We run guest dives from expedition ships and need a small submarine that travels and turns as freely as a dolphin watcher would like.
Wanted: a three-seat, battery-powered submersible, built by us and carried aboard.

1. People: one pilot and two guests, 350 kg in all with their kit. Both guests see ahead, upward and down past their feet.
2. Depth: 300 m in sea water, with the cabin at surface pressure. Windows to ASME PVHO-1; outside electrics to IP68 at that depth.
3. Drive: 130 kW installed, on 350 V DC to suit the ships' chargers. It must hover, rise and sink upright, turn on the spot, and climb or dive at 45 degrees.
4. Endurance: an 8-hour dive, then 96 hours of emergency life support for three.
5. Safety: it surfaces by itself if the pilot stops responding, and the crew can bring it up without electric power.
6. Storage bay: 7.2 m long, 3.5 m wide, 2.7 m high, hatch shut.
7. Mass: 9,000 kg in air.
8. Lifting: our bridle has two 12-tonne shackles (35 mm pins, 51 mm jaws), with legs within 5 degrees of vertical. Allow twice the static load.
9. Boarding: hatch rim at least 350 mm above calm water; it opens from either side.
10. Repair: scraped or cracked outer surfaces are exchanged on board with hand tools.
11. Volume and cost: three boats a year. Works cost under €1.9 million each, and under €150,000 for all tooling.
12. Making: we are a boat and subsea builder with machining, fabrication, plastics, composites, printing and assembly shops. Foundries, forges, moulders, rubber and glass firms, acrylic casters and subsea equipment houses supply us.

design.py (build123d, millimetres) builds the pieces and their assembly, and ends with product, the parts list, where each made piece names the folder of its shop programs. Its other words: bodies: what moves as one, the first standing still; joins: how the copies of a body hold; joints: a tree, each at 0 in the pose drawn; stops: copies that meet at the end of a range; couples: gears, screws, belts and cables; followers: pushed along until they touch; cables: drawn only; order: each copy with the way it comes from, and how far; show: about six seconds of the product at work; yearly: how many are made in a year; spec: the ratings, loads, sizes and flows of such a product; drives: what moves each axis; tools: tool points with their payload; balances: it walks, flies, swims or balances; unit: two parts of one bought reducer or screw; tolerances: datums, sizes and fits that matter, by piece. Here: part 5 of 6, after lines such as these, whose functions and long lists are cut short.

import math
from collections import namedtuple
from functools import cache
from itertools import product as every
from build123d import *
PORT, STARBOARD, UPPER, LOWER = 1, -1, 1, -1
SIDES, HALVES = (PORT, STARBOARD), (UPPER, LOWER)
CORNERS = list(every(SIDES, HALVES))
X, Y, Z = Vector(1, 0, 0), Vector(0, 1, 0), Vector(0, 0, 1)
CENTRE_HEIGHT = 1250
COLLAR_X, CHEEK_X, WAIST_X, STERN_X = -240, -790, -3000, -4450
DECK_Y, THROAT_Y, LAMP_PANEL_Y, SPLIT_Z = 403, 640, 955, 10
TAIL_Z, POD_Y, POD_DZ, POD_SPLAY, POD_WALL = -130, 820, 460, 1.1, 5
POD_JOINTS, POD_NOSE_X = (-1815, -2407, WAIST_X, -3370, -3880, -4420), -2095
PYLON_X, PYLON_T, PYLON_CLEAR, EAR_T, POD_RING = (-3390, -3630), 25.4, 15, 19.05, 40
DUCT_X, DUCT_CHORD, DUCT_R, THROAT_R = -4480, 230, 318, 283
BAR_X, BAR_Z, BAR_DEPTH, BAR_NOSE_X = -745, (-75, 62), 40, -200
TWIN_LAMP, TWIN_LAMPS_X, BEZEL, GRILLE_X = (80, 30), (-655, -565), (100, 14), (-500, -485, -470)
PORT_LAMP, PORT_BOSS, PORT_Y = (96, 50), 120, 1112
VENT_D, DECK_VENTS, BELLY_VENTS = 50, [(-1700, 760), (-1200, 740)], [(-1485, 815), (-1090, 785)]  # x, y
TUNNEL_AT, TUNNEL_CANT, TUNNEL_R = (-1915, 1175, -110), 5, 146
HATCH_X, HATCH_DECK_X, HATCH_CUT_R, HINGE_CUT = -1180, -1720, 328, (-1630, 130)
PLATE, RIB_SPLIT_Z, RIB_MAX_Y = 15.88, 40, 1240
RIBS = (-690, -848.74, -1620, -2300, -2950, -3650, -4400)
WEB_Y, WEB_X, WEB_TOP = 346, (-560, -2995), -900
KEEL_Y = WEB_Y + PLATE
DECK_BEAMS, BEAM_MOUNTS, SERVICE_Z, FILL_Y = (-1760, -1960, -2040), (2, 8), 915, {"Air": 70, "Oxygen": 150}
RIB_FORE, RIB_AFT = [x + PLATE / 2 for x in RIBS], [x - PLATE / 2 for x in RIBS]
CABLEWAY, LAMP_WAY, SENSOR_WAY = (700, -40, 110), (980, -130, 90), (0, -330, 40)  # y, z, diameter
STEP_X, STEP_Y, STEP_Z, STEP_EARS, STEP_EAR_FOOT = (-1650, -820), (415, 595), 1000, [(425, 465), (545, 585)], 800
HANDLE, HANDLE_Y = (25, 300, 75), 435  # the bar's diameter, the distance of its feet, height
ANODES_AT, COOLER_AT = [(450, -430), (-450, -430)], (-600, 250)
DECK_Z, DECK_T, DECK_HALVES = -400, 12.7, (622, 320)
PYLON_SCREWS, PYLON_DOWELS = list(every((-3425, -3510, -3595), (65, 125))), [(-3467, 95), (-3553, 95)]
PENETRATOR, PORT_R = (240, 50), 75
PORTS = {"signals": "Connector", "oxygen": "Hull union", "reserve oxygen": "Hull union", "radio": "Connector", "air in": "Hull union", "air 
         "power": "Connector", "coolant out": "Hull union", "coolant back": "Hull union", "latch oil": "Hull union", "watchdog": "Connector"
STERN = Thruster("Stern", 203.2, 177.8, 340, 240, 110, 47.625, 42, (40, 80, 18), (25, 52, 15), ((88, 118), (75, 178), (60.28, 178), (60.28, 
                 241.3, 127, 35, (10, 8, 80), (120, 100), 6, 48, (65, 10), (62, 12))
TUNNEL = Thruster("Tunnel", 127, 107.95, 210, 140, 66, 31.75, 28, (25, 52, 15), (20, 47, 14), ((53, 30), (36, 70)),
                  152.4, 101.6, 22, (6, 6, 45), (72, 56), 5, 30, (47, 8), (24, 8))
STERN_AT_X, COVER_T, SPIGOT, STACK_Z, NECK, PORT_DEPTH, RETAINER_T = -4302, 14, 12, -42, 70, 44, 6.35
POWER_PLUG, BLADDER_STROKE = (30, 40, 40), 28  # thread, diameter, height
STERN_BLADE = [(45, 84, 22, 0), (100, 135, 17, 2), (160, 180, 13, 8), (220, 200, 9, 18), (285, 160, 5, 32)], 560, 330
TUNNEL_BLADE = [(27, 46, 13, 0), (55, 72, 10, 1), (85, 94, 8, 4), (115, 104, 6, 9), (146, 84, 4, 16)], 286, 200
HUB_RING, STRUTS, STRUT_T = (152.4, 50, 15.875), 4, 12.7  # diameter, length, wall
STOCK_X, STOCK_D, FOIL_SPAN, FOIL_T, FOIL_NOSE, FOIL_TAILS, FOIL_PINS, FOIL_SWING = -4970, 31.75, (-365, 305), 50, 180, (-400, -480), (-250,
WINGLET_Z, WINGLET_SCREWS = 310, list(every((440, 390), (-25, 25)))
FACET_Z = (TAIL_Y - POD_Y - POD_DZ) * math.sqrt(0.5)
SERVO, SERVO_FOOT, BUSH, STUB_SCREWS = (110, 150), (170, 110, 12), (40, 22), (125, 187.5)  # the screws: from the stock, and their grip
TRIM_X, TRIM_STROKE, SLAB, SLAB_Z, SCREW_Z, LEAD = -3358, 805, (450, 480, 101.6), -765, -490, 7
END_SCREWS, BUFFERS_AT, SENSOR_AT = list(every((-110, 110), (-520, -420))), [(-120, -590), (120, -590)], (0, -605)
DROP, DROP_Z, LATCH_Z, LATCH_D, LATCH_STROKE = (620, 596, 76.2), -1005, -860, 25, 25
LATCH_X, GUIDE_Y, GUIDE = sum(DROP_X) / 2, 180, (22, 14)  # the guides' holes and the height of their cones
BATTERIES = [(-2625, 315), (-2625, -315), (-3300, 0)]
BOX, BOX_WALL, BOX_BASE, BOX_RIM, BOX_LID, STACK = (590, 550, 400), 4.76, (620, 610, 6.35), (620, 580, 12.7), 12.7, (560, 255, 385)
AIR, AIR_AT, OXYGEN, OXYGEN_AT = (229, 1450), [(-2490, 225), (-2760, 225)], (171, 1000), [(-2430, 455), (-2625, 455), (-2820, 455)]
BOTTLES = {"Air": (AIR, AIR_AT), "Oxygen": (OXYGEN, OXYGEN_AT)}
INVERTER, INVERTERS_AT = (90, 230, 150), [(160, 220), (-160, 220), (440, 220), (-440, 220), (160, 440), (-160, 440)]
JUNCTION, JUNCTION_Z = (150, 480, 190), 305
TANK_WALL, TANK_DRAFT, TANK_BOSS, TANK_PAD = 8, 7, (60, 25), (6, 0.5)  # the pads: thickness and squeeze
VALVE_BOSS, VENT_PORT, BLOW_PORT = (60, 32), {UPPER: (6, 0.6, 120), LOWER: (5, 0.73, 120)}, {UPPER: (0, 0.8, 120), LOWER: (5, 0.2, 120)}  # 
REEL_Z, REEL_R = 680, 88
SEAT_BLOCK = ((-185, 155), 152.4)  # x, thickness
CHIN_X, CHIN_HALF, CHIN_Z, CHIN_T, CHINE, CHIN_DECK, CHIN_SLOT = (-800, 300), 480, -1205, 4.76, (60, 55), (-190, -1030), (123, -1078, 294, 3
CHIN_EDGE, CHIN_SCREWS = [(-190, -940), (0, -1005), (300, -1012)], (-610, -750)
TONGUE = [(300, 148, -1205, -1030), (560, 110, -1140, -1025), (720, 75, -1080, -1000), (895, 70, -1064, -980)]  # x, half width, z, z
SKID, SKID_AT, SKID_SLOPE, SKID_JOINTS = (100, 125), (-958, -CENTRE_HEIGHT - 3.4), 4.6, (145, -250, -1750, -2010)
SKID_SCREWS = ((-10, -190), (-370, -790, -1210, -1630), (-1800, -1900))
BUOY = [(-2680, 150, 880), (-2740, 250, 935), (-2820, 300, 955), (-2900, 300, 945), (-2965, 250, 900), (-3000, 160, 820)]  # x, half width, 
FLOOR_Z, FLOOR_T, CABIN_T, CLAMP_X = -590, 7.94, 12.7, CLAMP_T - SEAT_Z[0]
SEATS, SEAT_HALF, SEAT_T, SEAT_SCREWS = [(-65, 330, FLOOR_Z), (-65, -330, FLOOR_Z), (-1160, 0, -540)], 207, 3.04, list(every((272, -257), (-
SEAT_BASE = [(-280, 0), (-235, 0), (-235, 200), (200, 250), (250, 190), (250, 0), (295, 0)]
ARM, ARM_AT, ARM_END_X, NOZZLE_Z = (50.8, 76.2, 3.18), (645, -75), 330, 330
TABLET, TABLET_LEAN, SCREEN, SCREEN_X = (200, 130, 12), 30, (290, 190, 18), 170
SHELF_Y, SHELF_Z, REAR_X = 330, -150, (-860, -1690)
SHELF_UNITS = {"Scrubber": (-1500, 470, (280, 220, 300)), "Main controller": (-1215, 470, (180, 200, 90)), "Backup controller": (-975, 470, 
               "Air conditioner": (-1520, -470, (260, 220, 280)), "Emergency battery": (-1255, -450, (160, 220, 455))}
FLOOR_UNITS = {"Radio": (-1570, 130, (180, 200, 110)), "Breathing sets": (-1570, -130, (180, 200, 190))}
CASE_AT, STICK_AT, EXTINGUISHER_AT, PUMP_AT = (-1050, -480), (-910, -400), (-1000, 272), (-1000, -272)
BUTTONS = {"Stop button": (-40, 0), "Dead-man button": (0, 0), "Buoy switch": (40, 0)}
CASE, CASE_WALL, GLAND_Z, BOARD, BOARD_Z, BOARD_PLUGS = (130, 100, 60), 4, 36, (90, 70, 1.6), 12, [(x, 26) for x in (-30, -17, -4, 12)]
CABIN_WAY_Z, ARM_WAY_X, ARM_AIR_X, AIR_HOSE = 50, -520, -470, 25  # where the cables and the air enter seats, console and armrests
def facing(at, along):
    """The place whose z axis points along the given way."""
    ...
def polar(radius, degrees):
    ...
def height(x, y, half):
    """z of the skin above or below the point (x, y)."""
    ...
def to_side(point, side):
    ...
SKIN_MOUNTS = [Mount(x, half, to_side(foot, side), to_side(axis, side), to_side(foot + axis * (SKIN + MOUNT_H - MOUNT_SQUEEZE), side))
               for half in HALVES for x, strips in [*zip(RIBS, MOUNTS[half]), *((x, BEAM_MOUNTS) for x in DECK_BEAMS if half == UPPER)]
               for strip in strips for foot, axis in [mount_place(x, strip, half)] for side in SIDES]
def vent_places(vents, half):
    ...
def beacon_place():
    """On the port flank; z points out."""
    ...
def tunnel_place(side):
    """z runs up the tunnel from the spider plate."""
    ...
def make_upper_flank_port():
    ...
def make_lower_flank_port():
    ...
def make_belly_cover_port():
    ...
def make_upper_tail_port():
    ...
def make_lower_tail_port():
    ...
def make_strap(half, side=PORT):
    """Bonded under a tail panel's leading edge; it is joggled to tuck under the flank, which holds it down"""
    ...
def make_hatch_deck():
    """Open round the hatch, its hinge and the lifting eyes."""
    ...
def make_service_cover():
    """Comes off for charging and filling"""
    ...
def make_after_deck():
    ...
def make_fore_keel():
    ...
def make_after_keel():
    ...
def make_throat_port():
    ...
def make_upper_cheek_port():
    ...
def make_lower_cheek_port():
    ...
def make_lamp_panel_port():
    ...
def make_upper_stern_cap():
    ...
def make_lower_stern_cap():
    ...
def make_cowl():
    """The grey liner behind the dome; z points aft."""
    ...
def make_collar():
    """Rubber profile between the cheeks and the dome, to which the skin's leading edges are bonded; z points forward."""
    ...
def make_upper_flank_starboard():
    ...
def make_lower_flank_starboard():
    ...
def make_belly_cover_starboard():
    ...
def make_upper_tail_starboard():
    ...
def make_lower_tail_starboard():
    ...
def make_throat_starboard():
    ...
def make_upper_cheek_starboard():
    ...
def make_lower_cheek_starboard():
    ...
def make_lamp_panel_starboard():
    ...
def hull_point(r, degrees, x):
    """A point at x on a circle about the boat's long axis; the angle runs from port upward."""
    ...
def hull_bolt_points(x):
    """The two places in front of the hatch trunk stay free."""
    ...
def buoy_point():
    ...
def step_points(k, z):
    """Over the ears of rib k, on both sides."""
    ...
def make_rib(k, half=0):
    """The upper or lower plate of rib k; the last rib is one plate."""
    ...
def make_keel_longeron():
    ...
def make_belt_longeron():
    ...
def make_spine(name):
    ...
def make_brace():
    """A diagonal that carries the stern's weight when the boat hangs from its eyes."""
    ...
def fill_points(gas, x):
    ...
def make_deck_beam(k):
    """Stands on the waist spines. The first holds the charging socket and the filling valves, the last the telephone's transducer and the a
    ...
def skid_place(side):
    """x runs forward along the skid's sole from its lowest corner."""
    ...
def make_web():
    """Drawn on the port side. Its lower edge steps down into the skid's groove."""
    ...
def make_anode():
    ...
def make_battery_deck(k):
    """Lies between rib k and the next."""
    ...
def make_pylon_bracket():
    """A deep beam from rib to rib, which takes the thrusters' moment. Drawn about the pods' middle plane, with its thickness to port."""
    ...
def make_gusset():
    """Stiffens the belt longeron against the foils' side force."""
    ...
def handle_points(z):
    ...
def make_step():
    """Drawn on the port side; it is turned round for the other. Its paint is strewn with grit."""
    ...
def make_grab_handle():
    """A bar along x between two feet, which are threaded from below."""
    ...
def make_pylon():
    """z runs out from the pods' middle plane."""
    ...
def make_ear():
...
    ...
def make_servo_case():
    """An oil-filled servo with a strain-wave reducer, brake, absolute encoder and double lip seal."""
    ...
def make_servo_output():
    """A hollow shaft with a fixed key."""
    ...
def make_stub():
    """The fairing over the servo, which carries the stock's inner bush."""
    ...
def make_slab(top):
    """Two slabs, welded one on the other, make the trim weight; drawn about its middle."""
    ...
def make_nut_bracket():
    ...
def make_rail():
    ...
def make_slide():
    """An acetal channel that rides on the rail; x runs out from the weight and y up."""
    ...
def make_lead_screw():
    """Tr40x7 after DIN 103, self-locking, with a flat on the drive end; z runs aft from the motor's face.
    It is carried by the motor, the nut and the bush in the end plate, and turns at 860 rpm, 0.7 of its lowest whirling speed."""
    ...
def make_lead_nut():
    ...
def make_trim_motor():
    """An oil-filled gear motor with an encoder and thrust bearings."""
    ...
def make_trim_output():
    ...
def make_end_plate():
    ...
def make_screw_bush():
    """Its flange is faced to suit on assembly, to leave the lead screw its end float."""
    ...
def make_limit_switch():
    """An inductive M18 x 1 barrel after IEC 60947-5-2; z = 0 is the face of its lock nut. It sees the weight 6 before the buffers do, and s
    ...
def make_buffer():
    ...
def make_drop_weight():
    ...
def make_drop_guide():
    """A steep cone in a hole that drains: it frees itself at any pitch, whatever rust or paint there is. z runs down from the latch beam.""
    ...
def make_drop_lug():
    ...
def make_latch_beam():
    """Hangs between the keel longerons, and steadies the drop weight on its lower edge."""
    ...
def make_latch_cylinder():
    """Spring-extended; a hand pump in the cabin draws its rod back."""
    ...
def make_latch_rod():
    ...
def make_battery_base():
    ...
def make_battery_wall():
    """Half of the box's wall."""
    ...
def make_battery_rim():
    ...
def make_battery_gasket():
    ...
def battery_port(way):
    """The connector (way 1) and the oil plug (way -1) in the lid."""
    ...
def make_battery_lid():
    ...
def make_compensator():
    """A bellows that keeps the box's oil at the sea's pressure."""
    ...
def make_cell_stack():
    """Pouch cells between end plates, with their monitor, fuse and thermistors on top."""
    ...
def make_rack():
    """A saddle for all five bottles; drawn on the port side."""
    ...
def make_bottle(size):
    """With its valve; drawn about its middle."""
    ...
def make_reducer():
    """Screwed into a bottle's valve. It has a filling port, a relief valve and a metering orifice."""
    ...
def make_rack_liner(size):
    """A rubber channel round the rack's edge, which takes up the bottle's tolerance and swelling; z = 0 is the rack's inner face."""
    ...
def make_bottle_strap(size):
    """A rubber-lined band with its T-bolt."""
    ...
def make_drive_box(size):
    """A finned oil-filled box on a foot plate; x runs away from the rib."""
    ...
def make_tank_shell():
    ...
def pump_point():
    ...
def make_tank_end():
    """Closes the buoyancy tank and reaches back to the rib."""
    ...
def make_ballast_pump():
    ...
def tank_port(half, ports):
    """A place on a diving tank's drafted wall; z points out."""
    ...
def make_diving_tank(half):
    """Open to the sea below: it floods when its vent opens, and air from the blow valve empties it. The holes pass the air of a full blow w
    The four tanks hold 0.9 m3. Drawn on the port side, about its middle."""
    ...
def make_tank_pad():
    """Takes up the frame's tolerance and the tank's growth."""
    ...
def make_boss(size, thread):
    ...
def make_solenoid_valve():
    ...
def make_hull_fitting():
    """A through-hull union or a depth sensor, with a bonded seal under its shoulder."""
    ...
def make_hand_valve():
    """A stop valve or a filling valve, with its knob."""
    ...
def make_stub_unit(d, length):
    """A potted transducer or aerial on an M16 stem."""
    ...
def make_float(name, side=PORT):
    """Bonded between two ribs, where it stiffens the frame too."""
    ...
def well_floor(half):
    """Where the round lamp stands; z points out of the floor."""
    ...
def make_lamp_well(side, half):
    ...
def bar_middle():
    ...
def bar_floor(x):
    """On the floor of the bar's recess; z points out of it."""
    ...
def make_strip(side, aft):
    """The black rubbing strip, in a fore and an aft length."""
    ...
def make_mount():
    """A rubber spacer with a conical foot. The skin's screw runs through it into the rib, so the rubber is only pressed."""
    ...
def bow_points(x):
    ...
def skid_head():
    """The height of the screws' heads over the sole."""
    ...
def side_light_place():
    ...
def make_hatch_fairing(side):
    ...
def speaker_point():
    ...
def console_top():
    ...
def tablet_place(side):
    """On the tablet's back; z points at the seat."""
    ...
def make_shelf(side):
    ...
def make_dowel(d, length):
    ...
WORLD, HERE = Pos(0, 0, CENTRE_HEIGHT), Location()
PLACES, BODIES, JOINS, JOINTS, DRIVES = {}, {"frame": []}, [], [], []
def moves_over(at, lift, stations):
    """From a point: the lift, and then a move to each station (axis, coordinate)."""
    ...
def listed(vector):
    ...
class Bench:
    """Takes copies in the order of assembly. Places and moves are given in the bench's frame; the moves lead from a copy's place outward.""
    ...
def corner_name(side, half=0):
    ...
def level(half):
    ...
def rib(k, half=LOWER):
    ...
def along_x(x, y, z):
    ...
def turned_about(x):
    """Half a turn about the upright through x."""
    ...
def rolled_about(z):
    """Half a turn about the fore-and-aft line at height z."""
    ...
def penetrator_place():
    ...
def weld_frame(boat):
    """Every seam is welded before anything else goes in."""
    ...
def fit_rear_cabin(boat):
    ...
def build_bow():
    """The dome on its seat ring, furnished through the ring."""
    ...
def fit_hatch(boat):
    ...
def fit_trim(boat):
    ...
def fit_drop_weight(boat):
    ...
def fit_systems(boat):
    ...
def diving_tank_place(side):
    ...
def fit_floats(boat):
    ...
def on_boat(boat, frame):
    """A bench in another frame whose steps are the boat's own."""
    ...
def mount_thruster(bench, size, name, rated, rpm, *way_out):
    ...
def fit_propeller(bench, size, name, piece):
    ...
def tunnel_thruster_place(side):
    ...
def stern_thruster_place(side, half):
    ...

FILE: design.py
def fit_tunnel(boat, side):
    bench, name = on_boat(boat, tunnel_thruster_place(side)), f"{corner_name(side)} tunnel propeller"
    mount_thruster(bench, TUNNEL, name, 60, 2400)
    fit_propeller(bench, TUNNEL, name, "Tunnel propeller")
    for half in HALVES:
        boat.put(f"{level(half)} liner {corner_name(side)}", tunnel_place(side), Vector(bench.way(Z * half * 700)), glue=f"Spider-{SIDES.index(side) + 1}")


def fit_pylon(boat, side, half):
    bench = Bench()
    pylon = bench.put("Pylon", Pos(0, side * POD_Y, TAIL_Z) * Rot(90 - 90 * half, 0, 0))
    bench.put("Pylon ear", stern_thruster_place(side, half) * Pos(0, 0, foot_z(STERN) - EAR_T), -X * 30, weld=pylon)
    boat.take(bench, Z * half * 600)
    way_out, bracket = [(Y, side * 400), (Z, 300), (X, -3300), (Y, 0), (Z, 1200)], f"Pylon bracket-{SIDES.index(side) + 1}"
    boat.screws(12, 40, [(x, side * (POD_Y - PYLON_T / 2), TAIL_Z + half * v) for x, v in PYLON_SCREWS], Y * side, via=way_out)
    for x, v in PYLON_DOWELS:
        at = Vector(x, side * (POD_Y + PYLON_T / 2 + PLATE), TAIL_Z + half * v)
        boat.put("Dowel 10x45", facing(at, Y * -side), *moves_over(at, Y * side * -50, way_out), press=[pylon, bracket])


def skin_of(side, half, word):
    return f"{level(half)} {word} {corner_name(side)}-1"


def fit_skin(boat):
    for mount in SKIN_MOUNTS:
        seat = rib(RIBS.index(mount.rib), mount.half) if mount.rib in RIBS else f"Deck beam {DECK_BEAMS.index(mount.rib) + 1}-1"
        boat.put("Skin spacer", facing(mount.foot, mount.axis), mount.axis * 30, glue=seat)
    for side, half in CORNERS:
        bench = Bench()
        tail = bench.put(f"{level(half)} tail {corner_name(side)}")
        bench.put(f"{level(half)} strap {corner_name(side)}", HERE, -Z * half * 100, glue=tail)
        boat.take(bench, Z * half * 900)
    for side, half in CORNERS:
        fit_pylon(boat, side, half)
    for side in SIDES:
        word = corner_name(side)
        for name, way in (("Upper flank", Z), ("Lower flank", -Z), ("Belly cover", -Z)):
            boat.put(f"{name} {word}", HERE, way * 1200)
        for name in ("Throat", "Upper cheek", "Lower cheek"):
            boat.put(f"{name} {word}", HERE, Y * side * 1200, glue="Collar-1")
        boat.put(f"Lamp panel {word}", HERE, Y * side * 1200)
    boat.put("Hatch deck", HERE, Z * 900, glue="Collar-1")
    for name, way in (("Service cover", Z), ("After deck", Z), ("Fore keel", -Z), ("After keel", -Z)):
        boat.put(name, HERE, way * 900)
    for mount in SKIN_MOUNTS:
        x, y = mount.head.X, abs(mount.head.Y)
        dark = (x < HATCH_DECK_X and y < DECK_Y) if mount.half == UPPER else y < (THROAT_Y if x > CHEEK_X else KEEL_Y)
        boat.screws(6, 40, [mount.head - mount.axis * 0.1], -mount.axis, "Dark sunk screw" if dark else "Sunk screw")
    # The caps are bedded in sealant. The lower one and its float are cut off if the trim weight has to come out
    for k, half in enumerate(HALVES, 1):
        boat.put(f"{level(half)} stern cap", HERE, -X * 900, glue=f"Tail channel-{k}")
    for at in (HERE, rolled_about(TAIL_Z)):
        boat.put("Tail cap", at, -X * 200, glue=["Tail channel-1", "Tail channel-2"])


def fit_stern(boat, side, half):
    corner, name = corner_name(side, half), f"{corner_name(side, half)} propeller"
    lift = Y.cross(Plane(pod_place(half, side)).z_dir).normalized() * -half
    for k in range(4):
        boat.put(f"Pod {k + 1} {corner}", HERE, lift * 600, glue=skin_of(side, half, "flank" if POD_JOINTS[k] > WAIST_X else "tail"))
    frame = stern_thruster_place(side, half)
    bench = on_boat(boat, frame)
    mount_thruster(bench, STERN, name, 200, 1200, Y * -side * half * 700)
    duct_at = Plane((DUCT_X, side * POD_Y, TAIL_Z + half * POD_DZ), x_dir=(0, side, half), z_dir=-X).location
    tail = on_boat(boat, duct_at * Pos(0, 0, DUCT_X - STERN_AT_X))
    tail.put("Pod tail", HERE, Z * 800)
    for at in pod_tail_heads():
        inward = -Vector(at.X, at.Y).normalized()
        tail.screws(6, 20, [at + inward * 0.1], inward, "Sunk screw")
    duct = Bench()
    ring = duct.put("Hub ring", frame * Pos(0, 0, STERN_AT_X - DUCT_X))
    struts = [duct.put("Duct strut", duct_at * Rot(0, 0, angle), X * 80, weld=ring) for angle in range(0, 360, 360 // STRUTS)]
    duct.put("Duct", duct_at, -X * 100, weld=struts)
    boat.take(duct, -X * 1000)
    bench.screws(6, 65, hub_ring_points(STERN_AT_X - DUCT_X + HUB_RING[1]), -Z)
    fit_propeller(bench, STERN, name, f"Propeller {corner_name(side)}")
    fit_foil(on_boat(boat, foil_place(side, half)), foil_place(side, half), f"{corner} foil")


def fit_foil(bench, frame, name):
    servo = [bench.place("Foil servo"), bench.place("Foil servo output", HERE, name)]
    bench.step(servo, Z * 1100)
    bench.screws(8, 25, servo_points(FACET_Z + SERVO_FOOT[2]), -Z)
    stub = bench.put("Foil stub", HERE, Z * 1100)
    bench.screws(10, 200, stub_points(FACET_Z + STUB_SCREWS[1]), -Z)
    bench.put("Foil bush", facing(Z * (FOIL_SPAN[0] - 2), -Z), Z * 800, press=stub)
    foil = Bench(frame, name)
    blade = foil.put("Foil")
    stock = foil.put("Foil stock", HERE, Z * 900)
    foil.step([foil.place("Dowel 10x45", facing((0, -22.5, z), Y), press=[blade, stock]) for z in FOIL_PINS], Y * 60)
    bench.take(foil, Z * 900)
    winglet = Bench(frame)
    plate_copy = winglet.put("Winglet")
    chock = winglet.place("Bush chock", glue=plate_copy)
    winglet.step([chock], in_place="poured")
    winglet.put("Foil bush", Pos(0, 0, FOIL_SPAN[1] + 2), -Z * 40, glue=chock)
    bench.take(winglet, Z * 100)
    bench.screws(8, 25, [(*at, WINGLET_Z + 9.9) for at in WINGLET_SCREWS], -Z, "Sunk screw")
    bench.joint(name, "hinge", (0, 0, 0), Z, range=[-FOIL_SWING, FOIL_SWING])
    # The controller limits the lift to 2 kN, which pylon and stub bear: the whole swing at low speed, and 5 degrees in the full jet
    DRIVES.append({"joint": name, "by": servo, "rated": 300, "peak": 450, "speed": 25, "brake": True})

def fit_flank(boat, side):
    """Lamps without a stem are bedded in silicone, and are cut free to be changed."""
    word, out = corner_name(side), Y * side
    lamp_panel = f"Lamp panel {word}-1"
    for half in HALVES:
        well, floor = Bench(), well_floor(half)
        at, normal = to_side(floor.origin, side), to_side(floor.z_dir, side)
        well.put(f"{level(half)} lamp well {word}", glue=lamp_panel)
        well.put("Round lamp", facing(at, normal), normal * 30, out * 200)
        well.put("Nut M16", facing(at - normal * 6, -normal), -normal * 40)
        boat.take(well, out * 400)
        for point, normal in vent_places(DECK_VENTS if half == UPPER else BELLY_VENTS, half):
            normal = to_side(normal, side)
            boat.put("Vent", Plane(to_side(point, side), x_dir=X.cross(normal), z_dir=normal).location, normal * 40, glue=f"{'Upper flank' if half == UPPER else 'Belly cover'} {word}-1")
    bar = Bench(HERE if side == PORT else rolled_about(bar_middle()))
    body = bar.put("Lamp bar", glue=[lamp_panel, "Collar-1"])
    for x in TWIN_LAMPS_X:
        bar.put("Twin lamp", bar_floor(x).offset(0.1).location, bar_floor(x).z_dir * 60, glue=body)
    bar.put("Forward lamp", facing((BAR_NOSE_X - PORT_LAMP[1] + 8.1, PORT_Y, bar_middle()), X), X * 70, glue=body)
    boat.take(bar, out * 400)
    for name in ("Fore", "Aft"):
        boat.put(f"{name} strip {word}", HERE, out * 100, glue=skin_of(side, UPPER, "flank"))
    normal = to_side(beacon_place().z_dir, side)
    boat.put("Beacon", facing(to_side(beacon_place().origin, side) + normal * 0.1, normal), normal * 50, glue=skin_of(side, UPPER, "flank"))
    fairing = boat.put(f"Hatch fairing {word}", HERE, Z * 200, glue="Hatch deck-1")
    boat.put("Side light", facing(to_side(side_light_place().origin + Y * 0.1, side), out), out * 60, glue=fairing)
    skid = on_boat(boat, skid_place(side))
    for k, (name, at) in enumerate((("Skid nose", HERE), ("Skid", along_x(SKID_JOINTS[2], 0, SKID[1] / 2)), ("Skid tail", HERE))):
        skid.put(name, at, -Z * 200)
        skid.screws(8, 60, [(u, 0, skid_head() + 0.1) for u in SKID_SCREWS[k]], Z, "Sunk screw")


def fit_chin(boat):
    bench = Bench()
    tray = bench.put("Chin")
    wall = bench.put("Chin bulkhead", HERE, X * 30, weld=tray)
    bench.put("Chin deck", HERE, Z * 150, weld=[tray, wall])
    tongue = bench.put("Tongue", HERE, X * 700)
    bench.screws(6.3, 25, bow_points(CHIN_X[1] - CHIN_T), X, "Tapping screw")
    bench.put("Sonar", HERE, X * 50, glue=tongue)
    boat.take(bench, -Z * 8, X * 1300)
    boat.screws(8, 25, [(x, side * (WEB_Y + PLATE / 2), CHIN_Z) for x in CHIN_SCREWS for side in SIDES], Z)


def fit_steps(boat):
    middle, top = sum(RIBS[1:3]) / 2, STEP_Z + PLATE
    for at in (HERE, turned_about(middle)):
        bench = Bench(at)
        bench.put("Step")
        bench.put("Grab handle", Pos(middle, HANDLE_Y, top), Z * 50)
        bench.screws(8, 30, handle_points(STEP_Z), Z)
        boat.take(bench, Z * 300)
    boat.screws(8, 40, step_points(1, top - 0.1) + step_points(2, top - 0.1), -Z, "Sunk screw")


def build_boat():
    boat = Bench()
    weld_frame(boat)
    fit_rear_cabin(boat)
    fit_hatch(boat)
    cowl = boat.put("Cowl", HULL.location, X * 600, glue=[rib(0), rib(0, UPPER)])
    boat.put("Collar", facing((0, 0, 0), X), X * 100, glue=cowl)
    boat.put("Flange seal", HULL.location, X * 900)
    for angle in (0, 90, 180, 270):
        boat.put("Flange spacer", Rot(angle, 0, 0) * HULL.location, X * 900)
    boat.take(build_bow(), X * 1200)
    boat.screws(16, 90, hull_bolt_points(RIB_AFT[1]), X, via=[])
    fit_trim(boat)
    fit_drop_weight(boat)
    fit_systems(boat)
    fit_floats(boat)
    for side in SIDES:
        fit_tunnel(boat, side)
    fit_skin(boat)
    for side, half in CORNERS:
        fit_stern(boat, side, half)
    fit_chin(boat)
    for side in SIDES:
        fit_flank(boat, side)
    fit_steps(boat)
    boat.put("Marker buoy", HERE, Z * 300)
    boat.put("Release bolt", Pos(buoy_point() + Z * 85), Z * 200)
    return boat.steps


ORDER = build_boat()


# ======================================================================================================
# Cables and hoses
# ======================================================================================================
def cable(d, *points, side=PORT, finish="black rubber"):
    """A cable from corner to corner, with rounded bends."""
    points = [to_side(Vector(at), side) + Z * CENTRE_HEIGHT for at in points]
    legs = [b - a for a, b in zip(points, points[1:])]
    through = [(points[0], legs[0])]
    for corner, before, after in zip(points[1:], legs, legs[1:]):
        reach = min(5 * d, 0.48 * before.length, 0.48 * after.length)
        through += [(corner - before.normalized() * reach, before), (corner + after.normalized() * reach, after)]
    return {"d": d, "finish": finish, "through": [["frame", listed(at), listed(way.normalized())] for at, way in [*through, (points[-1], legs[-1])]]}


def cableway(lane, end_x):
    """From the junction box's side forward through the ribs' cableways, in one of seven lanes."""
    y, z = [a + b for a, b in zip(CABLEWAY, polar(33 if lane else 0, 60 * lane))]
    start = Vector(RIB_FORE[5] + 25 + 16 * lane, JUNCTION[1] / 2, JUNCTION_Z - 60)
    return [start, start + Y * 130, (start.X + 120, 560, 60), (-3130, y, z), (end_x, y, z)]


def power_cables():
    """Each battery has 2 x 50 mm2, each inverter 2 x 25; a stern motor has 3 x 25 and a tunnel motor 3 x 10, with screened pairs."""
    face, box, plug = RIB_AFT[4] - INVERTER[0], RIB_FORE[5] + JUNCTION[0] - 12, DECK_Z + battery_port(1).Z + 26
    runs = [cable(20, (box, y / 2.4, JUNCTION_Z + (z - 330) / 2), (box + 100, y / 2.4, JUNCTION_Z + (z - 330) / 2), (face - 100, y, z + 40), (face, y, z + 40), finish="orange rubber") for y, z in INVERTERS_AT]
    for x, y in BATTERIES:
        start, side = Vector(x, y, plug) + Vector(battery_port(1).X, battery_port(1).Y), math.copysign(1, y)
        way = [(start.X, side * 730, plug), (-2910, side * 740, 230), (-3200, side * 680, 250), (-3560, side * 440, 350), (-3560, side * JUNCTION[1] / 2, 350)] if y else [(-3560, 0, plug), (-3560, 0, JUNCTION_Z - JUNCTION[2] / 2)]
        runs.append(cable(28, start + Y * 18 * (side if y else -1), *way, finish="orange rubber"))
    for side in SIDES:
        for half, (y, z) in ((UPPER, INVERTERS_AT[4]), (LOWER, INVERTERS_AT[2])):
            hole, axis, port = PYLON_X[0] + 40, TAIL_Z + half * POD_DZ, STERN_AT_X - port_point(STERN, 1).Z
            runs.append(cable(25, (face, y, z - 40), (face - 160, y, z - 40), (hole + 60, 700, axis - half * 300), (hole, POD_Y, axis - half * 230), (hole, POD_Y, axis + half * 90),
                              (hole - 180, POD_Y + 75, axis + half * 70), (port + 160, POD_Y + 85, axis), (port + 18, POD_Y + 85, axis), side=side, finish="orange rubber"))
        tip, mouth_at = [(tunnel_place(PORT) * Pos(0, -r, -PORT_DEPTH)).position for r in (port_point(TUNNEL, 1).X + POWER_PLUG[2], TUNNEL_R + 85)]
        runs.append(cable(20, (face, 160, 180), (face - 130, 160, 180), (-3250, 620, 40), *cableway(5, -2200)[3:], (-2100, 760, -230),
                          (-2000, 880, -215), mouth_at, tip, side=side, finish="orange rubber"))
    charging = [(-1652, 0, SERVICE_Z), (-1652, 0, 760), (-1800, 480, 600), (-1920, 700, 100), *cableway(0, -2060)[::-1]]
    return runs + [cable(16, (DECK_BEAMS[0] + 3, 0, SERVICE_Z), *charging, finish="orange rubber")]


def to_port(name, x, side=PORT):
    """The end of a run, from the plane at x to a fitting on the penetrator; as it lies when the run is drawn on the port side."""
    tip = to_side((penetrator_place() * Pos(penetrator_points(PENETRATOR[1] + 32)[name])).position, side)
    return [(x, 200, tip.Z), (x, tip.Y, tip.Z), tip]


def valve_point(side, half, ports, high=28):
    """On the axis of a diving tank's valve, level with its lead unless another height is given; as it lies when the run is drawn on the port side."""
    return to_side((diving_tank_place(side) * tank_port(half, ports).offset(VALVE_BOSS[1] + high).location).position, side)


def pipes():
    """Air, oxygen, coolant and the latch's oil, outside the hull."""
    steel, runs = "stainless steel", []
    tips = {gas: [Vector(x, size[1] / 2 + 60, z) for x, z in places] for gas, (size, places) in BOTTLES.items()}
    first, second, reserve = tips["Oxygen"]
    runs.append(cable(6, second, second + Y * 40, first + Y * 40, first, finish=steel))
    for side, air, oxygen, name in zip(SIDES, tips["Air"], (first, reserve), ("oxygen", "reserve oxygen")):
        down = [(-2345, 630, 400), (-2345, 700, 90), (-2345, 700, -10)]
        runs.append(cable(6, oxygen, oxygen + Y * 40, *down, (-2250, 700, -10), *to_port(name, -2250, side), side=side, finish=steel))
        upper, lower = [valve_point(side, half, BLOW_PORT, 14) for half in HALVES]
        ahead = [(-1730, 985, -105), (-1500, 985, -105), upper - Vector(90, 40, 0), upper - X * 20]
        runs += [cable(10, air, air + Y * 60, (-2400, 960, 190), (-1900, 950, 170), *ahead, side=side),
                 cable(10, upper - Y * 20, upper - Y * 50, lower + Y * 50, lower + Y * 20, side=side),
                 cable(8, *to_port("air out", -2180, side)[::-1], (-2180, 600, -80), (-1900, 800, -70), *ahead, side=side)]
        for gas, tip in (("Air", air), ("Oxygen", oxygen)):
            fill, inlet = fill_points(gas, DECK_BEAMS[0] + 12)[0], tip - Y * 44
            runs.append(cable(6, fill, fill + X * 60, (-1688, fill.Y, 760), (-1850, 620, 540), (-2200, 940, 200), (-2345, 940, 200), (-2345, inlet.Y + 40, inlet.Z + 90),
                              inlet + Vector(0, 0, 70), inlet + Z * 25, side=side, finish=steel))
    air = tips["Air"][1]
    runs.append(cable(8, air, air + Y * 60, (-2600, 830, 40), (-2420, 720, -40), (-2260, 700, -40), *to_port("air in", -2260, STARBOARD), side=STARBOARD))
    for name, y in (("coolant out", 540), ("coolant back", 660)):
        runs.append(cable(10, *to_port(name, -2150, STARBOARD)[::-1], (-2150, y, COOLER_AT[1]), (RIB_FORE[3] + INVERTER[0], y, COOLER_AT[1]), side=STARBOARD))
    return runs + [cable(8, *to_port("latch oil", -2200)[::-1], (-2200, 160, -300), (-2200, 130, -760), (-2200, 0, LATCH_Z), (LATCH_X - PLATE - 130, 0, LATCH_Z))]


def outside_cables():
    runs = [cable(10, *cableway(2, x), *to_port(name, x, side), side=side) for name, x, side in (("signals", -2220, PORT), ("watchdog", -2170, PORT), ("power", -2220, STARBOARD))]
    bolt, line = buoy_point() + Vector(-4, 0, 6), Vector(BUOY[2][0], 0, height(BUOY[2][0], 0, UPPER) + 1)
    leaves = math.degrees(math.asin(REEL_R / (line.Z - REEL_Z)))
    runs += [cable(10, *cableway(4, -2160), (-2160, 300, -90), (-2160, 0, -300), (-2160, 0, SCREW_Z + 62.5)),
             cable(5, *cableway(4, -2160), (-2160, 200, -90), (-2160, 160, -620), (-2200, 0, SENSOR_AT[1]), (RIB_FORE[3] + 24, *SENSOR_AT), side=STARBOARD),
             cable(8, *cableway(1, -2120), (-2120, 880, 0), (-2120, 880, 480), (-2120, 740, pump_point().Z), pump_point() + Y * 170),
             cable(5, *cableway(1, -2120), (-2120, 880, 0), (-2120, 880, 480), (-2120, 740, pump_point().Z), pump_point() + Y * 34, side=STARBOARD),
             cable(5, (-3626, 0, 210), (-3626, 0, -230), (-4100, 0, -230), (-4250, *SENSOR_WAY[:2]), (-4480, *SENSOR_WAY[:2]), (-4480, *SENSOR_AT), (RIB_AFT[6] - PLATE - 24, *SENSOR_AT)),
             cable(5, (-3560, 0, JUNCTION_Z + JUNCTION[2] / 2), (-3560, 0, 500), (-3050, 0, 720), bolt - X * 40, bolt),
             cable(3, hull_point(REEL_R + 1.5, leaves, line.X) + Z * REEL_Z, line, finish="orange plastic")]
    for side in SIDES:
        stem = fill_points("Air", DECK_BEAMS[2] + 6)[0]
        runs.append(cable(6, *to_port("radio", -2170, side)[::-1], (-1990, 300, 420), (-1900, stem.Y, 700), (-2000, stem.Y, 830), (-2000, stem.Y, stem.Z), stem, side=side))
        lane = [*cableway(1, -2100), (-1800, 940, -70), (-1700, 965, -150), (-1520, 965, -150)]
        for half, ports in ((UPPER, BLOW_PORT), (LOWER, BLOW_PORT), (LOWER, VENT_PORT)):
            end = valve_point(side, half, ports)
            runs.append(cable(5, *lane, (-1480, 940, -180), end - X * 90, end - X * 20, side=side) if end.Y < POD_Y else cable(5, *lane, end - X * 90, end - X * 20, side=side))
        runs.append(cable(5, *cableway(0, -1850), (-1850, 740, 0), (-1850, 700, 500), (-1700, 400, 830), (-1600, 400, 830), (-1598, 400, 940), valve_point(side, UPPER, VENT_PORT) - X * 20, side=side))
        beacon, light = beacon_place(), side_light_place().origin
        runs += [cable(6, *cableway(0, -2625), (-2625, 680, 100), (-2625, 640, 400), (-2520, 620, 560), beacon.offset(-290).origin, beacon.origin, side=side),
                 cable(5, (-1598, 400, 940), (-1400, 330, 950), (-1150, 320, 950), (-1020, 270, 960), (-1015, 275, 1025), (light.X, 315, light.Z), light, side=side)]
        for half in HALVES:
            hole = (foil_place(PORT, half) * Pos(0, 0, FACET_Z)).position
            inside = hole - Vector(0, 1, half).normalized() * 55
            runs.append(cable(8, (-3610 + 8 * half, 16, 210), (-3610 + 8 * half, 16, TAIL_Z + half * 20), (STOCK_X, 16, TAIL_Z + half * 20), (STOCK_X, 250, TAIL_Z + half * 20), inside, hole, side=side))
        stems = [well_floor(half).offset(-24) for half in (LOWER, UPPER)]
        backs = [bar_floor(x) for x in TWIN_LAMPS_X]
        runs += [cable(8, *cableway(6, -2100), (-1800, 940, -70), (-1700, *LAMP_WAY[:2]), (-640, *LAMP_WAY[:2]), stems[0].offset(-35).origin, stems[0].origin, side=side)]
        for end, out in [(stems[1].origin, stems[1].z_dir * 35), *((back.origin, back.z_dir * 100) for back in backs), (Vector(BAR_NOSE_X - PORT_LAMP[1] + 8, PORT_Y, bar_middle()), X * 290)]:
            runs.append(cable(5, stems[0].origin, stems[0].offset(-30).origin, end - out, end, side=side))
    keel = [*cableway(3, -1900), (-1900, 560, -250), (-1850, 450, -560), (-1780, 400, -780), (-1700, 30, -860), (-800, 30, -880), (-770, 250, -950), (-770, 250, -1042)]
    return runs + [cable(6, *keel, (100, 250, -1042), (272, 0, -1042), (272, 0, -1100), (400, 0, -1100), (650, 0, -1035), (TONGUE[-1][0], 0, -1035))]


def from_port(name):
    """The start of a run in the cabin: from a connector's stem, or from the side of a stop valve."""
    at = (penetrator_place() * Pos(penetrator_points(0)[name])).position
    out = Vector(0, at.Y, at.Z).normalized()
    return [at + X * 22 + out * 13, at + X * 22 + out * 80] if PORTS[name] == "Hull union" else [at - X * (PENETRATOR[1] - 15), at + X * 100]


def cabin_pipes():
    def back_of(name, y, z):
        x, middle, size = SHELF_UNITS[name]
        end = Vector(x - size[0] / 2, middle + y, SHELF_Z + z)
        return [end - X * 110, end]

    pump = Vector(*PUMP_AT, SEATS[2][2] + 60) - X * 45
    runs = [cable(8, *from_port("latch oil"), (-1900, -200, 200), (-1750, pump.Y, -400), (-1400, pump.Y, pump.Z), pump),
            cable(8, *from_port("air in"), *from_port("air out")[::-1], finish="stainless steel")]
    runs += [cable(6, *from_port(name), *back_of("Scrubber", -60, z), finish="stainless steel") for name, z in (("oxygen", 120), ("reserve oxygen", 60))]
    runs += [cable(10, *from_port(name), *back_of("Air conditioner", 70, z)) for name, z in (("coolant out", 200), ("coolant back", 240))]
    for side in SIDES:
        y, z = side * ARM_AT[0], ARM_AT[1] - ARM[1] / 2
        way = [(-1780, -430, -90), (-1780, -400, -300), (-1780, side * 400, -300)][:2 + (side == PORT)]
        runs.append(cable(AIR_HOSE, back_of("Air conditioner", 40, 60)[1], *way, (-1400, side * 450, -260), (-560, side * 450, -260), (ARM_AIR_X, y, -280), (ARM_AIR_X, y, z + 10), finish="grey plastic"))
    return runs


def cabin_cables():
    sockets = {name: Vector(x, y, SHELF_Z + size[2] / 2) - Y * math.copysign(size[1] / 2, y) for name, (x, y, size) in SHELF_UNITS.items()}
    runs = []
    for end in [*sockets.values(), Vector(*STICK_AT, SHELF_Z + 15) + Y * 32]:
        side = math.copysign(1, end.Y)
        runs.append(cable(7, *from_port("signals" if side == PORT else "power"), (-1750, side * 270, end.Z), (end.X, side * 270, end.Z), end))
    case, main, spare = Vector(*CASE_AT, SHELF_Z), sockets["Main controller"], sockets["Emergency battery"] + Y * -SHELF_UNITS["Emergency battery"][2][1]
    x, y, size = FLOOR_UNITS["Radio"]
    radio, battery = Vector(x, y, SEATS[2][2] + size[2]), sockets["Emergency battery"] - Z * 40
    runs += [cable(5, *from_port("depth"), (-1750, 250, -60), (main.X - 30, 250, main.Z), main - X * 30),
             cable(6, *from_port("radio"), radio + Z * 120, radio),
             cable(5, battery, battery + Y * 90, (-1520, -260, -100), radio + Vector(30, 0, 120), radio + X * 30)]
    supply, stop, dead_man, outputs = [[case + Vector(x + 2, y, z) for z in (GLAND_Z, BOARD_Z + 10)] for x, y in BOARD_PLUGS]
    glands = [[case + Vector(way * 2.7, y, GLAND_Z) for y in (-CASE[1], -20)] for way in SIDES]
    inward = [*from_port("watchdog"), (-1750, -420, 200), (-1380, -590, 180), (-1150, -590, 100), *glands[0]]
    runs += [cable(5, spare, spare - Y * 30, *glands[1], *supply), cable(5, *inward, *outputs)]
    for at, ends in zip(BUTTONS.values(), ([stop], [dead_man], [supply, inward[::-1]])):
        runs += [cable(3, *(case + Vector(*at, z) for z in (CASE[2] - 19, GLAND_Z - 4)), *end) for end in ends]
    way, hub = FLOOR_Z + CABIN_WAY_Z, console_top().origin + Z * FLOOR_Z
    runs.append(cable(8, main, main - Y * 110, (-900, 260, -60), (-700, 100, -500), (-480, 0, way), (hub.X, 0, way), hub))
    for seat in map(Vector, SEATS):
        stem, entry = seat + speaker_point() - X * 22, seat + Vector(SEAT_BASE[0][0] - 25, 0, CABIN_WAY_Z)
        feed = [hub, (hub.X, 0, way + 8), (entry.X, 0, way + 8)] if seat.Y else [main, main - Y * 100, (entry.X, 260, entry.Z)]
        over = seat + Z * (SEAT_BLOCK[1] + 20)
        runs.append(cable(5, *feed, entry, entry + X * 105, over + X * (SEAT_BLOCK[0][0] - 20), over + X * (SEAT_BLOCK[0][1] + 30), stem - X * 45, stem))
    for side in SIDES:
        (y, z), back = ARM_AT, tablet_place(PORT).origin - Y * 45
        runs.append(cable(5, hub, (hub.X, 8, way), (-480, 8, way), (ARM_WAY_X, 480, -330), (ARM_WAY_X, y, z - 100), (ARM_WAY_X, y, z), (ARM_END_X + 60, y, z),
                          back - tablet_place(PORT).z_dir * 45, back, side=side))
    back += Y * 90
    return runs + [cable(5, back, back - tablet_place(PORT).z_dir * 35, (back.X + 20, back.Y, z), (SCREEN_X + 60, back.Y, z), (SCREEN_X, back.Y, z + 110), (SCREEN_X, y + 14, z + 110), side=STARBOARD)]


def battery_cables():
    """In each box: from the connector to the first module, across to the second, and back."""
    top, runs = BOX_BASE[2] + STACK[2], []
    for x, y in BATTERIES:
        box = Vector(x, y, DECK_Z)
        stem = box + battery_port(1) - Z * 11
        runs += [cable(12, stem, (stem.X, stem.Y, box.Z + top)), cable(12, *(box + Vector(0, side * 44, top - 12) for side in SIDES)),
                 cable(12, stem, stem - Z * 12, stem - Y * 60 - Z * 14, stem - Y * 240 - Z * 14, (stem.X, y - 100, box.Z + top))]
    return runs


def cables():
    return power_cables() + battery_cables() + pipes() + outside_cables() + cabin_pipes() + cabin_cables()


def copies(name, piece):
    bare = Part(piece.wrapped) if isinstance(piece, Compound) else piece
    return [at * bare for at in PLACES[name]]


if __name__ == "__main__":
    assembly = Compound(children=[
        *copies("Upper flank port", make_upper_flank_port()),  # Upper flank port
        *copies("Lower flank port", make_lower_flank_port()),  # Lower flank port
        *copies("Belly cover port", make_belly_cover_port()),  # Belly cover port
        *copies("Upper tail port", make_upper_tail_port()),  # Upper tail port
        *copies("Lower tail port", make_lower_tail_port()),  # Lower tail port
        *copies("Upper cheek port", make_upper_cheek_port()),  # Upper cheek port
        *copies("Lower cheek port", make_lower_cheek_port()),  # Lower cheek port
        *copies("Lamp panel port", make_lamp_panel_port()),  # Lamp panel port
        *copies("Throat port", make_throat_port()),  # Throat port
        *copies("Upper flank starboard", make_upper_flank_starboard()),  # Upper flank starboard
        *copies("Lower flank starboard", make_lower_flank_starboard()),  # Lower flank starboard
        *copies("Belly cover starboard", make_belly_cover_starboard()),  # Belly cover starboard
        *copies("Upper tail starboard", make_upper_tail_starboard()),  # Upper tail starboard
        *copies("Lower tail starboard", make_lower_tail_starboard()),  # Lower tail starboard
        *copies("Upper cheek starboard", make_upper_cheek_starboard()),  # Upper cheek starboard
        *copies("Lower cheek starboard", make_lower_cheek_starboard()),  # Lower cheek starboard
        *copies("Lamp panel starboard", make_lamp_panel_starboard()),  # Lamp panel starboard
        *copies("Throat starboard", make_throat_starboard()),  # Throat starboard
        *copies("Hatch deck", make_hatch_deck()),  # Hatch deck
        *copies("Service cover", make_service_cover()),  # Service cover
        *copies("After deck", make_after_deck()),  # After deck
        *copies("Upper stern cap", make_upper_stern_cap()),  # Upper stern cap
        *copies("Lower stern cap", make_lower_stern_cap()),  # Lower stern cap
        *copies("Fore keel", make_fore_keel()),  # Fore keel
        *copies("After keel", make_after_keel()),  # After keel
        *copies("Upper strap port", make_strap(UPPER, PORT)),  # Upper strap port
        *copies("Upper strap starboard", make_strap(UPPER, STARBOARD)),  # Upper strap starboard
        *copies("Lower strap port", make_strap(LOWER, PORT)),  # Lower strap port
        *copies("Lower strap starboard", make_strap(LOWER, STARBOARD)),  # Lower strap starboard
        *copies("Cowl", make_cowl()),  # Cowl
        *copies("Collar", make_collar()),  # Collar
        *copies("Skin spacer", make_mount()),  # Skin spacer
        *copies("Upper rib 1", make_rib(0, UPPER)),  # Upper rib 1
        *copies("Lower rib 1", make_rib(0, LOWER)),  # Lower rib 1
        *copies("Upper rib 2", make_rib(1, UPPER)),  # Upper rib 2
        *copies("Lower rib 2", make_rib(1, LOWER)),  # Lower rib 2
        *copies("Upper rib 3", make_rib(2, UPPER)),  # Upper rib 3
        *copies("Lower rib 3", make_rib(2, LOWER)),  # Lower rib 3
        *copies("Upper rib 4", make_rib(3, UPPER)),  # Upper rib 4
        *copies("Lower rib 4", make_rib(3, LOWER)),  # Lower rib 4
        *copies("Upper rib 5", make_rib(4, UPPER)),  # Upper rib 5
        *copies("Lower rib 5", make_rib(4, LOWER)),  # Lower rib 5
        *copies("Upper rib 6", make_rib(5, UPPER)),  # Upper rib 6
        *copies("Lower rib 6", make_rib(5, LOWER)),  # Lower rib 6
        *copies("Stern rib", make_rib(6)),  # Stern rib
        *copies("Keel longeron", make_keel_longeron()),  # Keel longeron
        *copies("Belt longeron", make_belt_longeron()),  # Belt longeron
        *copies("Trim rail", make_rail()),  # Trim rail
        *copies("Bow spine", make_spine("Bow")),  # Bow spine
        *copies("Waist spine", make_spine("Waist")),  # Waist spine
        *copies("Aft spine", make_spine("Aft")),  # Aft spine
        *copies("Tail spine", make_spine("Tail")),  # Tail spine
        *copies("Waist brace", make_brace()),  # Waist brace
        *copies("Deck beam 1", make_deck_beam(0)),  # Deck beam 1
        *copies("Deck beam 2", make_deck_beam(1)),  # Deck beam 2
        *copies("Deck beam 3", make_deck_beam(2)),  # Deck beam 3
        *copies("Web", make_web()),  # Web
        *copies("Pylon bracket", make_pylon_bracket()),  # Pylon bracket
        *copies("Gusset", make_gusset()),  # Gusset
        *copies("Step", make_step()),  # Step
        *copies("Grab handle", make_grab_handle()),  # Grab handle
        *copies("Spider", make_spider()),  # Spider
        *copies("Fore battery deck", make_battery_deck(3)),  # Fore battery deck
        *copies("Aft battery deck", make_battery_deck(4)),  # Aft battery deck
        *copies("Latch beam", make_latch_beam()),  # Latch beam
        *copies("Tail channel", make_tail_channel()),  # Tail channel
        *copies("Tail cap", make_tail_cap()),  # Tail cap
        *copies("Pylon", make_pylon()),  # Pylon
        *copies("Pylon ear", make_ear()),  # Pylon ear
        *copies("Tank shell", make_tank_shell()),  # Tank shell
        *copies("Tank end", make_tank_end()),  # Tank end
        *copies("Anode", make_anode()),  # Anode
        *copies("Dome", make_dome()),  # Dome
        *copies("Seat ring", make_seat_ring()),  # Seat ring
        *copies("Clamp segment", make_clamp_segment()),  # Clamp segment
        *copies("Clamp cord", make_clamp_cord()),  # Clamp cord
        *copies("Seat gasket", make_seat_gasket()),  # Seat gasket
        *copies("Dome seal", make_dome_seal()),  # Dome seal
        *copies("Flange seal", make_flange_seal()),  # Flange seal
        *copies("Lid seal", make_lid_seal()),  # Lid seal
        *copies("Hull flange", make_hull_flange()),  # Hull flange
        *copies("Flange spacer", make_flange_spacer()),  # Flange spacer
        *copies("Upper shell", make_hull_shell(UPPER)),  # Upper shell
        *copies("Lower shell", make_hull_shell(LOWER)),  # Lower shell
        *copies("Hull head", make_hull_head()),  # Hull head
        *copies("Penetrator", make_penetrator()),  # Penetrator
        *copies("Trunk collar", make_trunk_collar()),  # Trunk collar
        *copies("Saddle", make_saddle()),  # Saddle
        *copies("Lifting lug", make_lifting_lug()),  # Lifting lug
        *copies("Trunk", make_trunk()),  # Trunk
        *copies("Coaming", make_coaming()),  # Coaming
        *copies("Dog lug", make_dog_lug()),  # Dog lug
        *copies("Dog stop", make_dog_stop()),  # Dog stop
        *copies("Lid", make_lid()),  # Lid
        *copies("Hinge foot", make_hinge_foot()),  # Hinge foot
        *copies("Hinge leaf", make_hinge_leaf()),  # Hinge leaf
        *copies("Spindle", make_spindle()),  # Spindle
        *copies("Handwheel", make_handwheel()),  # Handwheel
        *copies("Dogs", make_dogs()),  # Dogs
        *copies("Wheel hub", make_wheel_hub()),  # Wheel hub
        *copies("Spindle seal", make_oring(20, 3)),  # Spindle seal
        *copies("Detent", make_detent()),  # Detent
        *copies("Detent ball", make_detent_ball()),  # Detent ball
        *copies("Cabin vent", make_cabin_vent()),  # Cabin vent
        *copies("Dowel 8x70", make_dowel(8, 70)),  # Dowel 8x70
        *copies("Stern housing", make_housing(STERN)),  # Stern housing
        *copies("Stern cone", make_cone(STERN)),  # Stern cone
        *copies("Stern bell", make_bell(STERN)),  # Stern bell
        *copies("Stern end cap", make_end_cap(STERN)),  # Stern end cap
        *copies("Stern spinner", make_spinner(STERN)),  # Stern spinner
        *copies("Stern shaft", make_shaft(STERN)),  # Stern shaft
        *copies("Stern sleeve", make_sleeve(STERN)),  # Stern sleeve
        *copies("Stern retainer", make_retainer(STERN)),  # Stern retainer
        *copies("Stern stator", make_stator(STERN)),  # Stern stator
        *copies("Stern rotor", make_rotor(STERN)),  # Stern rotor
        *copies("Stern thrust bearing inner", make_race(STERN.thrust, False)),  # Stern thrust bearing inner
        *copies("Stern tail bearing inner", make_race(STERN.tail, False)),  # Stern tail bearing inner
        *copies("Stern thrust bearing outer", make_race(STERN.thrust, True)),  # Stern thrust bearing outer
        *copies("Stern tail bearing outer", make_race(STERN.tail, True)),  # Stern tail bearing outer
        *copies("Stern key", make_key(STERN)),  # Stern key
        *copies("Stern lock washer", make_lock_washer(STERN)),  # Stern lock washer
        *copies("Stern shaft seal", make_shaft_seal(STERN)),  # Stern shaft seal
        *copies("Stern O-ring", make_oring(175, 3)),  # Stern O-ring
        *copies("Stern bladder", make_bladder(STERN)),  # Stern bladder
        *copies("Tunnel housing", make_housing(TUNNEL)),  # Tunnel housing
        *copies("Tunnel cone", make_cone(TUNNEL)),  # Tunnel cone
        *copies("Tunnel bell", make_bell(TUNNEL)),  # Tunnel bell
        *copies("Tunnel end cap", make_end_cap(TUNNEL)),  # Tunnel end cap
        *copies("Tunnel spinner", make_spinner(TUNNEL)),  # Tunnel spinner
        *copies("Tunnel shaft", make_shaft(TUNNEL)),  # Tunnel shaft
        *copies("Tunnel sleeve", make_sleeve(TUNNEL)),  # Tunnel sleeve
        *copies("Tunnel retainer", make_retainer(TUNNEL)),  # Tunnel retainer
        *copies("Tunnel stator", make_stator(TUNNEL)),  # Tunnel stator
        *copies("Tunnel rotor", make_rotor(TUNNEL)),  # Tunnel rotor
        *copies("Tunnel thrust bearing inner", make_race(TUNNEL.thrust, False)),  # Tunnel thrust bearing inner
        *copies("Tunnel tail bearing inner", make_race(TUNNEL.tail, False)),  # Tunnel tail bearing inner
        *copies("Tunnel thrust bearing outer", make_race(TUNNEL.thrust, True)),  # Tunnel thrust bearing outer
        *copies("Tunnel tail bearing outer", make_race(TUNNEL.tail, True)),  # Tunnel tail bearing outer
        *copies("Tunnel key", make_key(TUNNEL)),  # Tunnel key
        *copies("Tunnel lock washer", make_lock_washer(TUNNEL)),  # Tunnel lock washer
        *copies("Tunnel shaft seal", make_shaft_seal(TUNNEL)),  # Tunnel shaft seal
        *copies("Tunnel O-ring", make_oring(105, 3)),  # Tunnel O-ring
        *copies("Tunnel bladder", make_bladder(TUNNEL)),  # Tunnel bladder
        *copies("Resolver stator", make_resolver(True)),  # Resolver stator
        *copies("Resolver rotor", make_resolver(False)),  # Resolver rotor
        *copies("Connector", make_connector()),  # Connector
        *copies("Power connector", make_power_connector()),  # Power connector
        *copies("Charging socket", make_power_connector()),  # Charging socket
        *copies("Propeller port", make_propeller(STERN, STERN_BLADE, 1)),  # Propeller port
        *copies("Propeller starboard", make_propeller(STERN, STERN_BLADE, -1)),  # Propeller starboard
        *copies("Tunnel propeller", make_propeller(TUNNEL, TUNNEL_BLADE, 1)),  # Tunnel propeller
        *copies("Upper liner port", make_liner(PORT, UPPER)),  # Upper liner port
        *copies("Upper lamp well port", make_lamp_well(PORT, UPPER)),  # Upper lamp well port
        *copies("Pod 1 upper port", make_pod(0, UPPER, PORT)),  # Pod 1 upper port
        *copies("Pod 2 upper port", make_pod(1, UPPER, PORT)),  # Pod 2 upper port
        *copies("Pod 3 upper port", make_pod(2, UPPER, PORT)),  # Pod 3 upper port
        *copies("Pod 4 upper port", make_pod(3, UPPER, PORT)),  # Pod 4 upper port
        *copies("Lower liner port", make_liner(PORT, LOWER)),  # Lower liner port
        *copies("Lower lamp well port", make_lamp_well(PORT, LOWER)),  # Lower lamp well port
        *copies("Pod 1 lower port", make_pod(0, LOWER, PORT)),  # Pod 1 lower port
        *copies("Pod 2 lower port", make_pod(1, LOWER, PORT)),  # Pod 2 lower port
        *copies("Pod 3 lower port", make_pod(2, LOWER, PORT)),  # Pod 3 lower port
        *copies("Pod 4 lower port", make_pod(3, LOWER, PORT)),  # Pod 4 lower port
        *copies("Hatch fairing port", make_hatch_fairing(PORT)),  # Hatch fairing port
        *copies("Fore strip port", make_strip(PORT, 0)),  # Fore strip port
        *copies("Aft strip port", make_strip(PORT, 1)),  # Aft strip port

        *copies("Shelf port", make_shelf(PORT)),  # Shelf port
        *copies("Upper liner starboard", make_liner(STARBOARD, UPPER)),  # Upper liner starboard
        *copies("Upper lamp well starboard", make_lamp_well(STARBOARD, UPPER)),  # Upper lamp well starboard
        *copies("Pod 1 upper starboard", make_pod(0, UPPER, STARBOARD)),  # Pod 1 upper starboard
        *copies("Pod 2 upper starboard", make_pod(1, UPPER, STARBOARD)),  # Pod 2 upper starboard
        *copies("Pod 3 upper starboard", make_pod(2, UPPER, STARBOARD)),  # Pod 3 upper starboard
        *copies("Pod 4 upper starboard", make_pod(3, UPPER, STARBOARD)),  # Pod 4 upper starboard
        *copies("Lower liner starboard", make_liner(STARBOARD, LOWER)),  # Lower liner starboard
        *copies("Lower lamp well starboard", make_lamp_well(STARBOARD, LOWER)),  # Lower lamp well starboard
        *copies("Pod 1 lower starboard", make_pod(0, LOWER, STARBOARD)),  # Pod 1 lower starboard
        *copies("Pod 2 lower starboard", make_pod(1, LOWER, STARBOARD)),  # Pod 2 lower starboard
        *copies("Pod 3 lower starboard", make_pod(2, LOWER, STARBOARD)),  # Pod 3 lower starboard
        *copies("Pod 4 lower starboard", make_pod(3, LOWER, STARBOARD)),  # Pod 4 lower starboard
        *copies("Hatch fairing starboard", make_hatch_fairing(STARBOARD)),  # Hatch fairing starboard
        *copies("Fore strip starboard", make_strip(STARBOARD, 0)),  # Fore strip starboard
        *copies("Aft strip starboard", make_strip(STARBOARD, 1)),  # Aft strip starboard
        *copies("Shelf starboard", make_shelf(STARBOARD)),  # Shelf starboard
        *copies("Pod tail", make_pod_tail()),  # Pod tail
        *copies("Duct", make_duct()),  # Duct
        *copies("Hub ring", make_hub_ring()),  # Hub ring
        *copies("Duct strut", make_duct_strut()),  # Duct strut
        *copies("Foil", make_foil()),  # Foil
        *copies("Winglet", make_winglet()),  # Winglet
        *copies("Foil stock", make_stock()),  # Foil stock
        *copies("Foil bush", make_bush()),  # Foil bush
        *copies("Bush chock", make_chock()),  # Bush chock
        *copies("Foil stub", make_stub()),  # Foil stub
        *copies("Dowel 10x45", make_dowel(10, 45)),  # Dowel 10x45
        *copies("Foil servo", make_servo_case()),  # Foil servo
        *copies("Foil servo output", make_servo_output()),  # Foil servo output
        *copies("Lower slab", make_slab(0)),  # Lower slab
        *copies("Upper slab", make_slab(1)),  # Upper slab
        *copies("Nut bracket", make_nut_bracket()),  # Nut bracket
        *copies("Slide", make_slide()),  # Slide
        *copies("End plate", make_end_plate()),  # End plate
        *copies("Screw bush", make_screw_bush()),  # Screw bush
        *copies("Lead screw", make_lead_screw()),  # Lead screw
        *copies("Lead nut", make_lead_nut()),  # Lead nut
        *copies("Trim motor", make_trim_motor()),  # Trim motor
        *copies("Trim motor output", make_trim_output()),  # Trim motor output
        *copies("Limit switch", make_limit_switch()),  # Limit switch
        *copies("Rubber buffer", make_buffer()),  # Rubber buffer
        *copies("Drop weight", make_drop_weight()),  # Drop weight
        *copies("Drop lug", make_drop_lug()),  # Drop lug
        *copies("Drop guide", make_drop_guide()),  # Drop guide
        *copies("Latch cylinder", make_latch_cylinder()),  # Latch cylinder
        *copies("Latch rod", make_latch_rod()),  # Latch rod
        *copies("Battery base", make_battery_base()),  # Battery base
        *copies("Battery rim", make_battery_rim()),  # Battery rim
        *copies("Battery lid", make_battery_lid()),  # Battery lid
        *copies("Battery wall", make_battery_wall()),  # Battery wall
        *copies("Battery gasket", make_battery_gasket()),  # Battery gasket
        *copies("Cell stack", make_cell_stack()),  # Cell stack
        *copies("Compensator", make_compensator()),  # Compensator
        *copies("Bottle rack", make_rack()),  # Bottle rack
        *copies("Air bottle", make_bottle(AIR)),  # Air bottle
        *copies("Oxygen bottle", make_bottle(OXYGEN)),  # Oxygen bottle
        *copies("Air bottle strap", make_bottle_strap(AIR)),  # Air bottle strap
        *copies("Oxygen bottle strap", make_bottle_strap(OXYGEN)),  # Oxygen bottle strap
        *copies("Air rack liner", make_rack_liner(AIR)),  # Air rack liner
        *copies("Air reducer", make_reducer()),  # Air reducer
        *copies("Air filling valve", make_hand_valve()),  # Air filling valve
        *copies("Oxygen rack liner", make_rack_liner(OXYGEN)),  # Oxygen rack liner
        *copies("Oxygen reducer", make_reducer()),  # Oxygen reducer
        *copies("Oxygen filling valve", make_hand_valve()),  # Oxygen filling valve
        *copies("Inverter", make_drive_box(INVERTER)),  # Inverter
        *copies("Junction box", make_drive_box(JUNCTION)),  # Junction box
        *copies("Sea cooler", make_drive_box(INVERTER)),  # Sea cooler
        *copies("Ballast pump", make_ballast_pump()),  # Ballast pump
        *copies("Upper diving tank", make_diving_tank(UPPER)),  # Upper diving tank
        *copies("Lower diving tank", make_diving_tank(LOWER)),  # Lower diving tank
        *copies("Tank boss", make_boss(TANK_BOSS, 10)),  # Tank boss
        *copies("Tank pad", make_tank_pad()),  # Tank pad
        *copies("Valve boss", make_boss(VALVE_BOSS, 16)),  # Valve boss
        *copies("Vent valve", make_solenoid_valve()),  # Vent valve
        *copies("Blow valve", make_solenoid_valve()),  # Blow valve
        *copies("Flood valve", make_solenoid_valve()),  # Flood valve
        *copies("Hull valve", make_hand_valve()),  # Hull valve
        *copies("Hull union", make_hull_fitting()),  # Hull union
        *copies("Depth sensor", make_hull_fitting()),  # Depth sensor
        *copies("Transducer", make_stub_unit(60, 80)),  # Transducer
        *copies("Aerial", make_stub_unit(25, 200)),  # Aerial
        *copies("Side float port", make_float("Side", PORT)),  # Side float port
        *copies("Quarter float port", make_float("Quarter", PORT)),  # Quarter float port
        *copies("Stern float port", make_float("Stern", PORT)),  # Stern float port
        *copies("Side float starboard", make_float("Side", STARBOARD)),  # Side float starboard
        *copies("Quarter float starboard", make_float("Quarter", STARBOARD)),  # Quarter float starboard
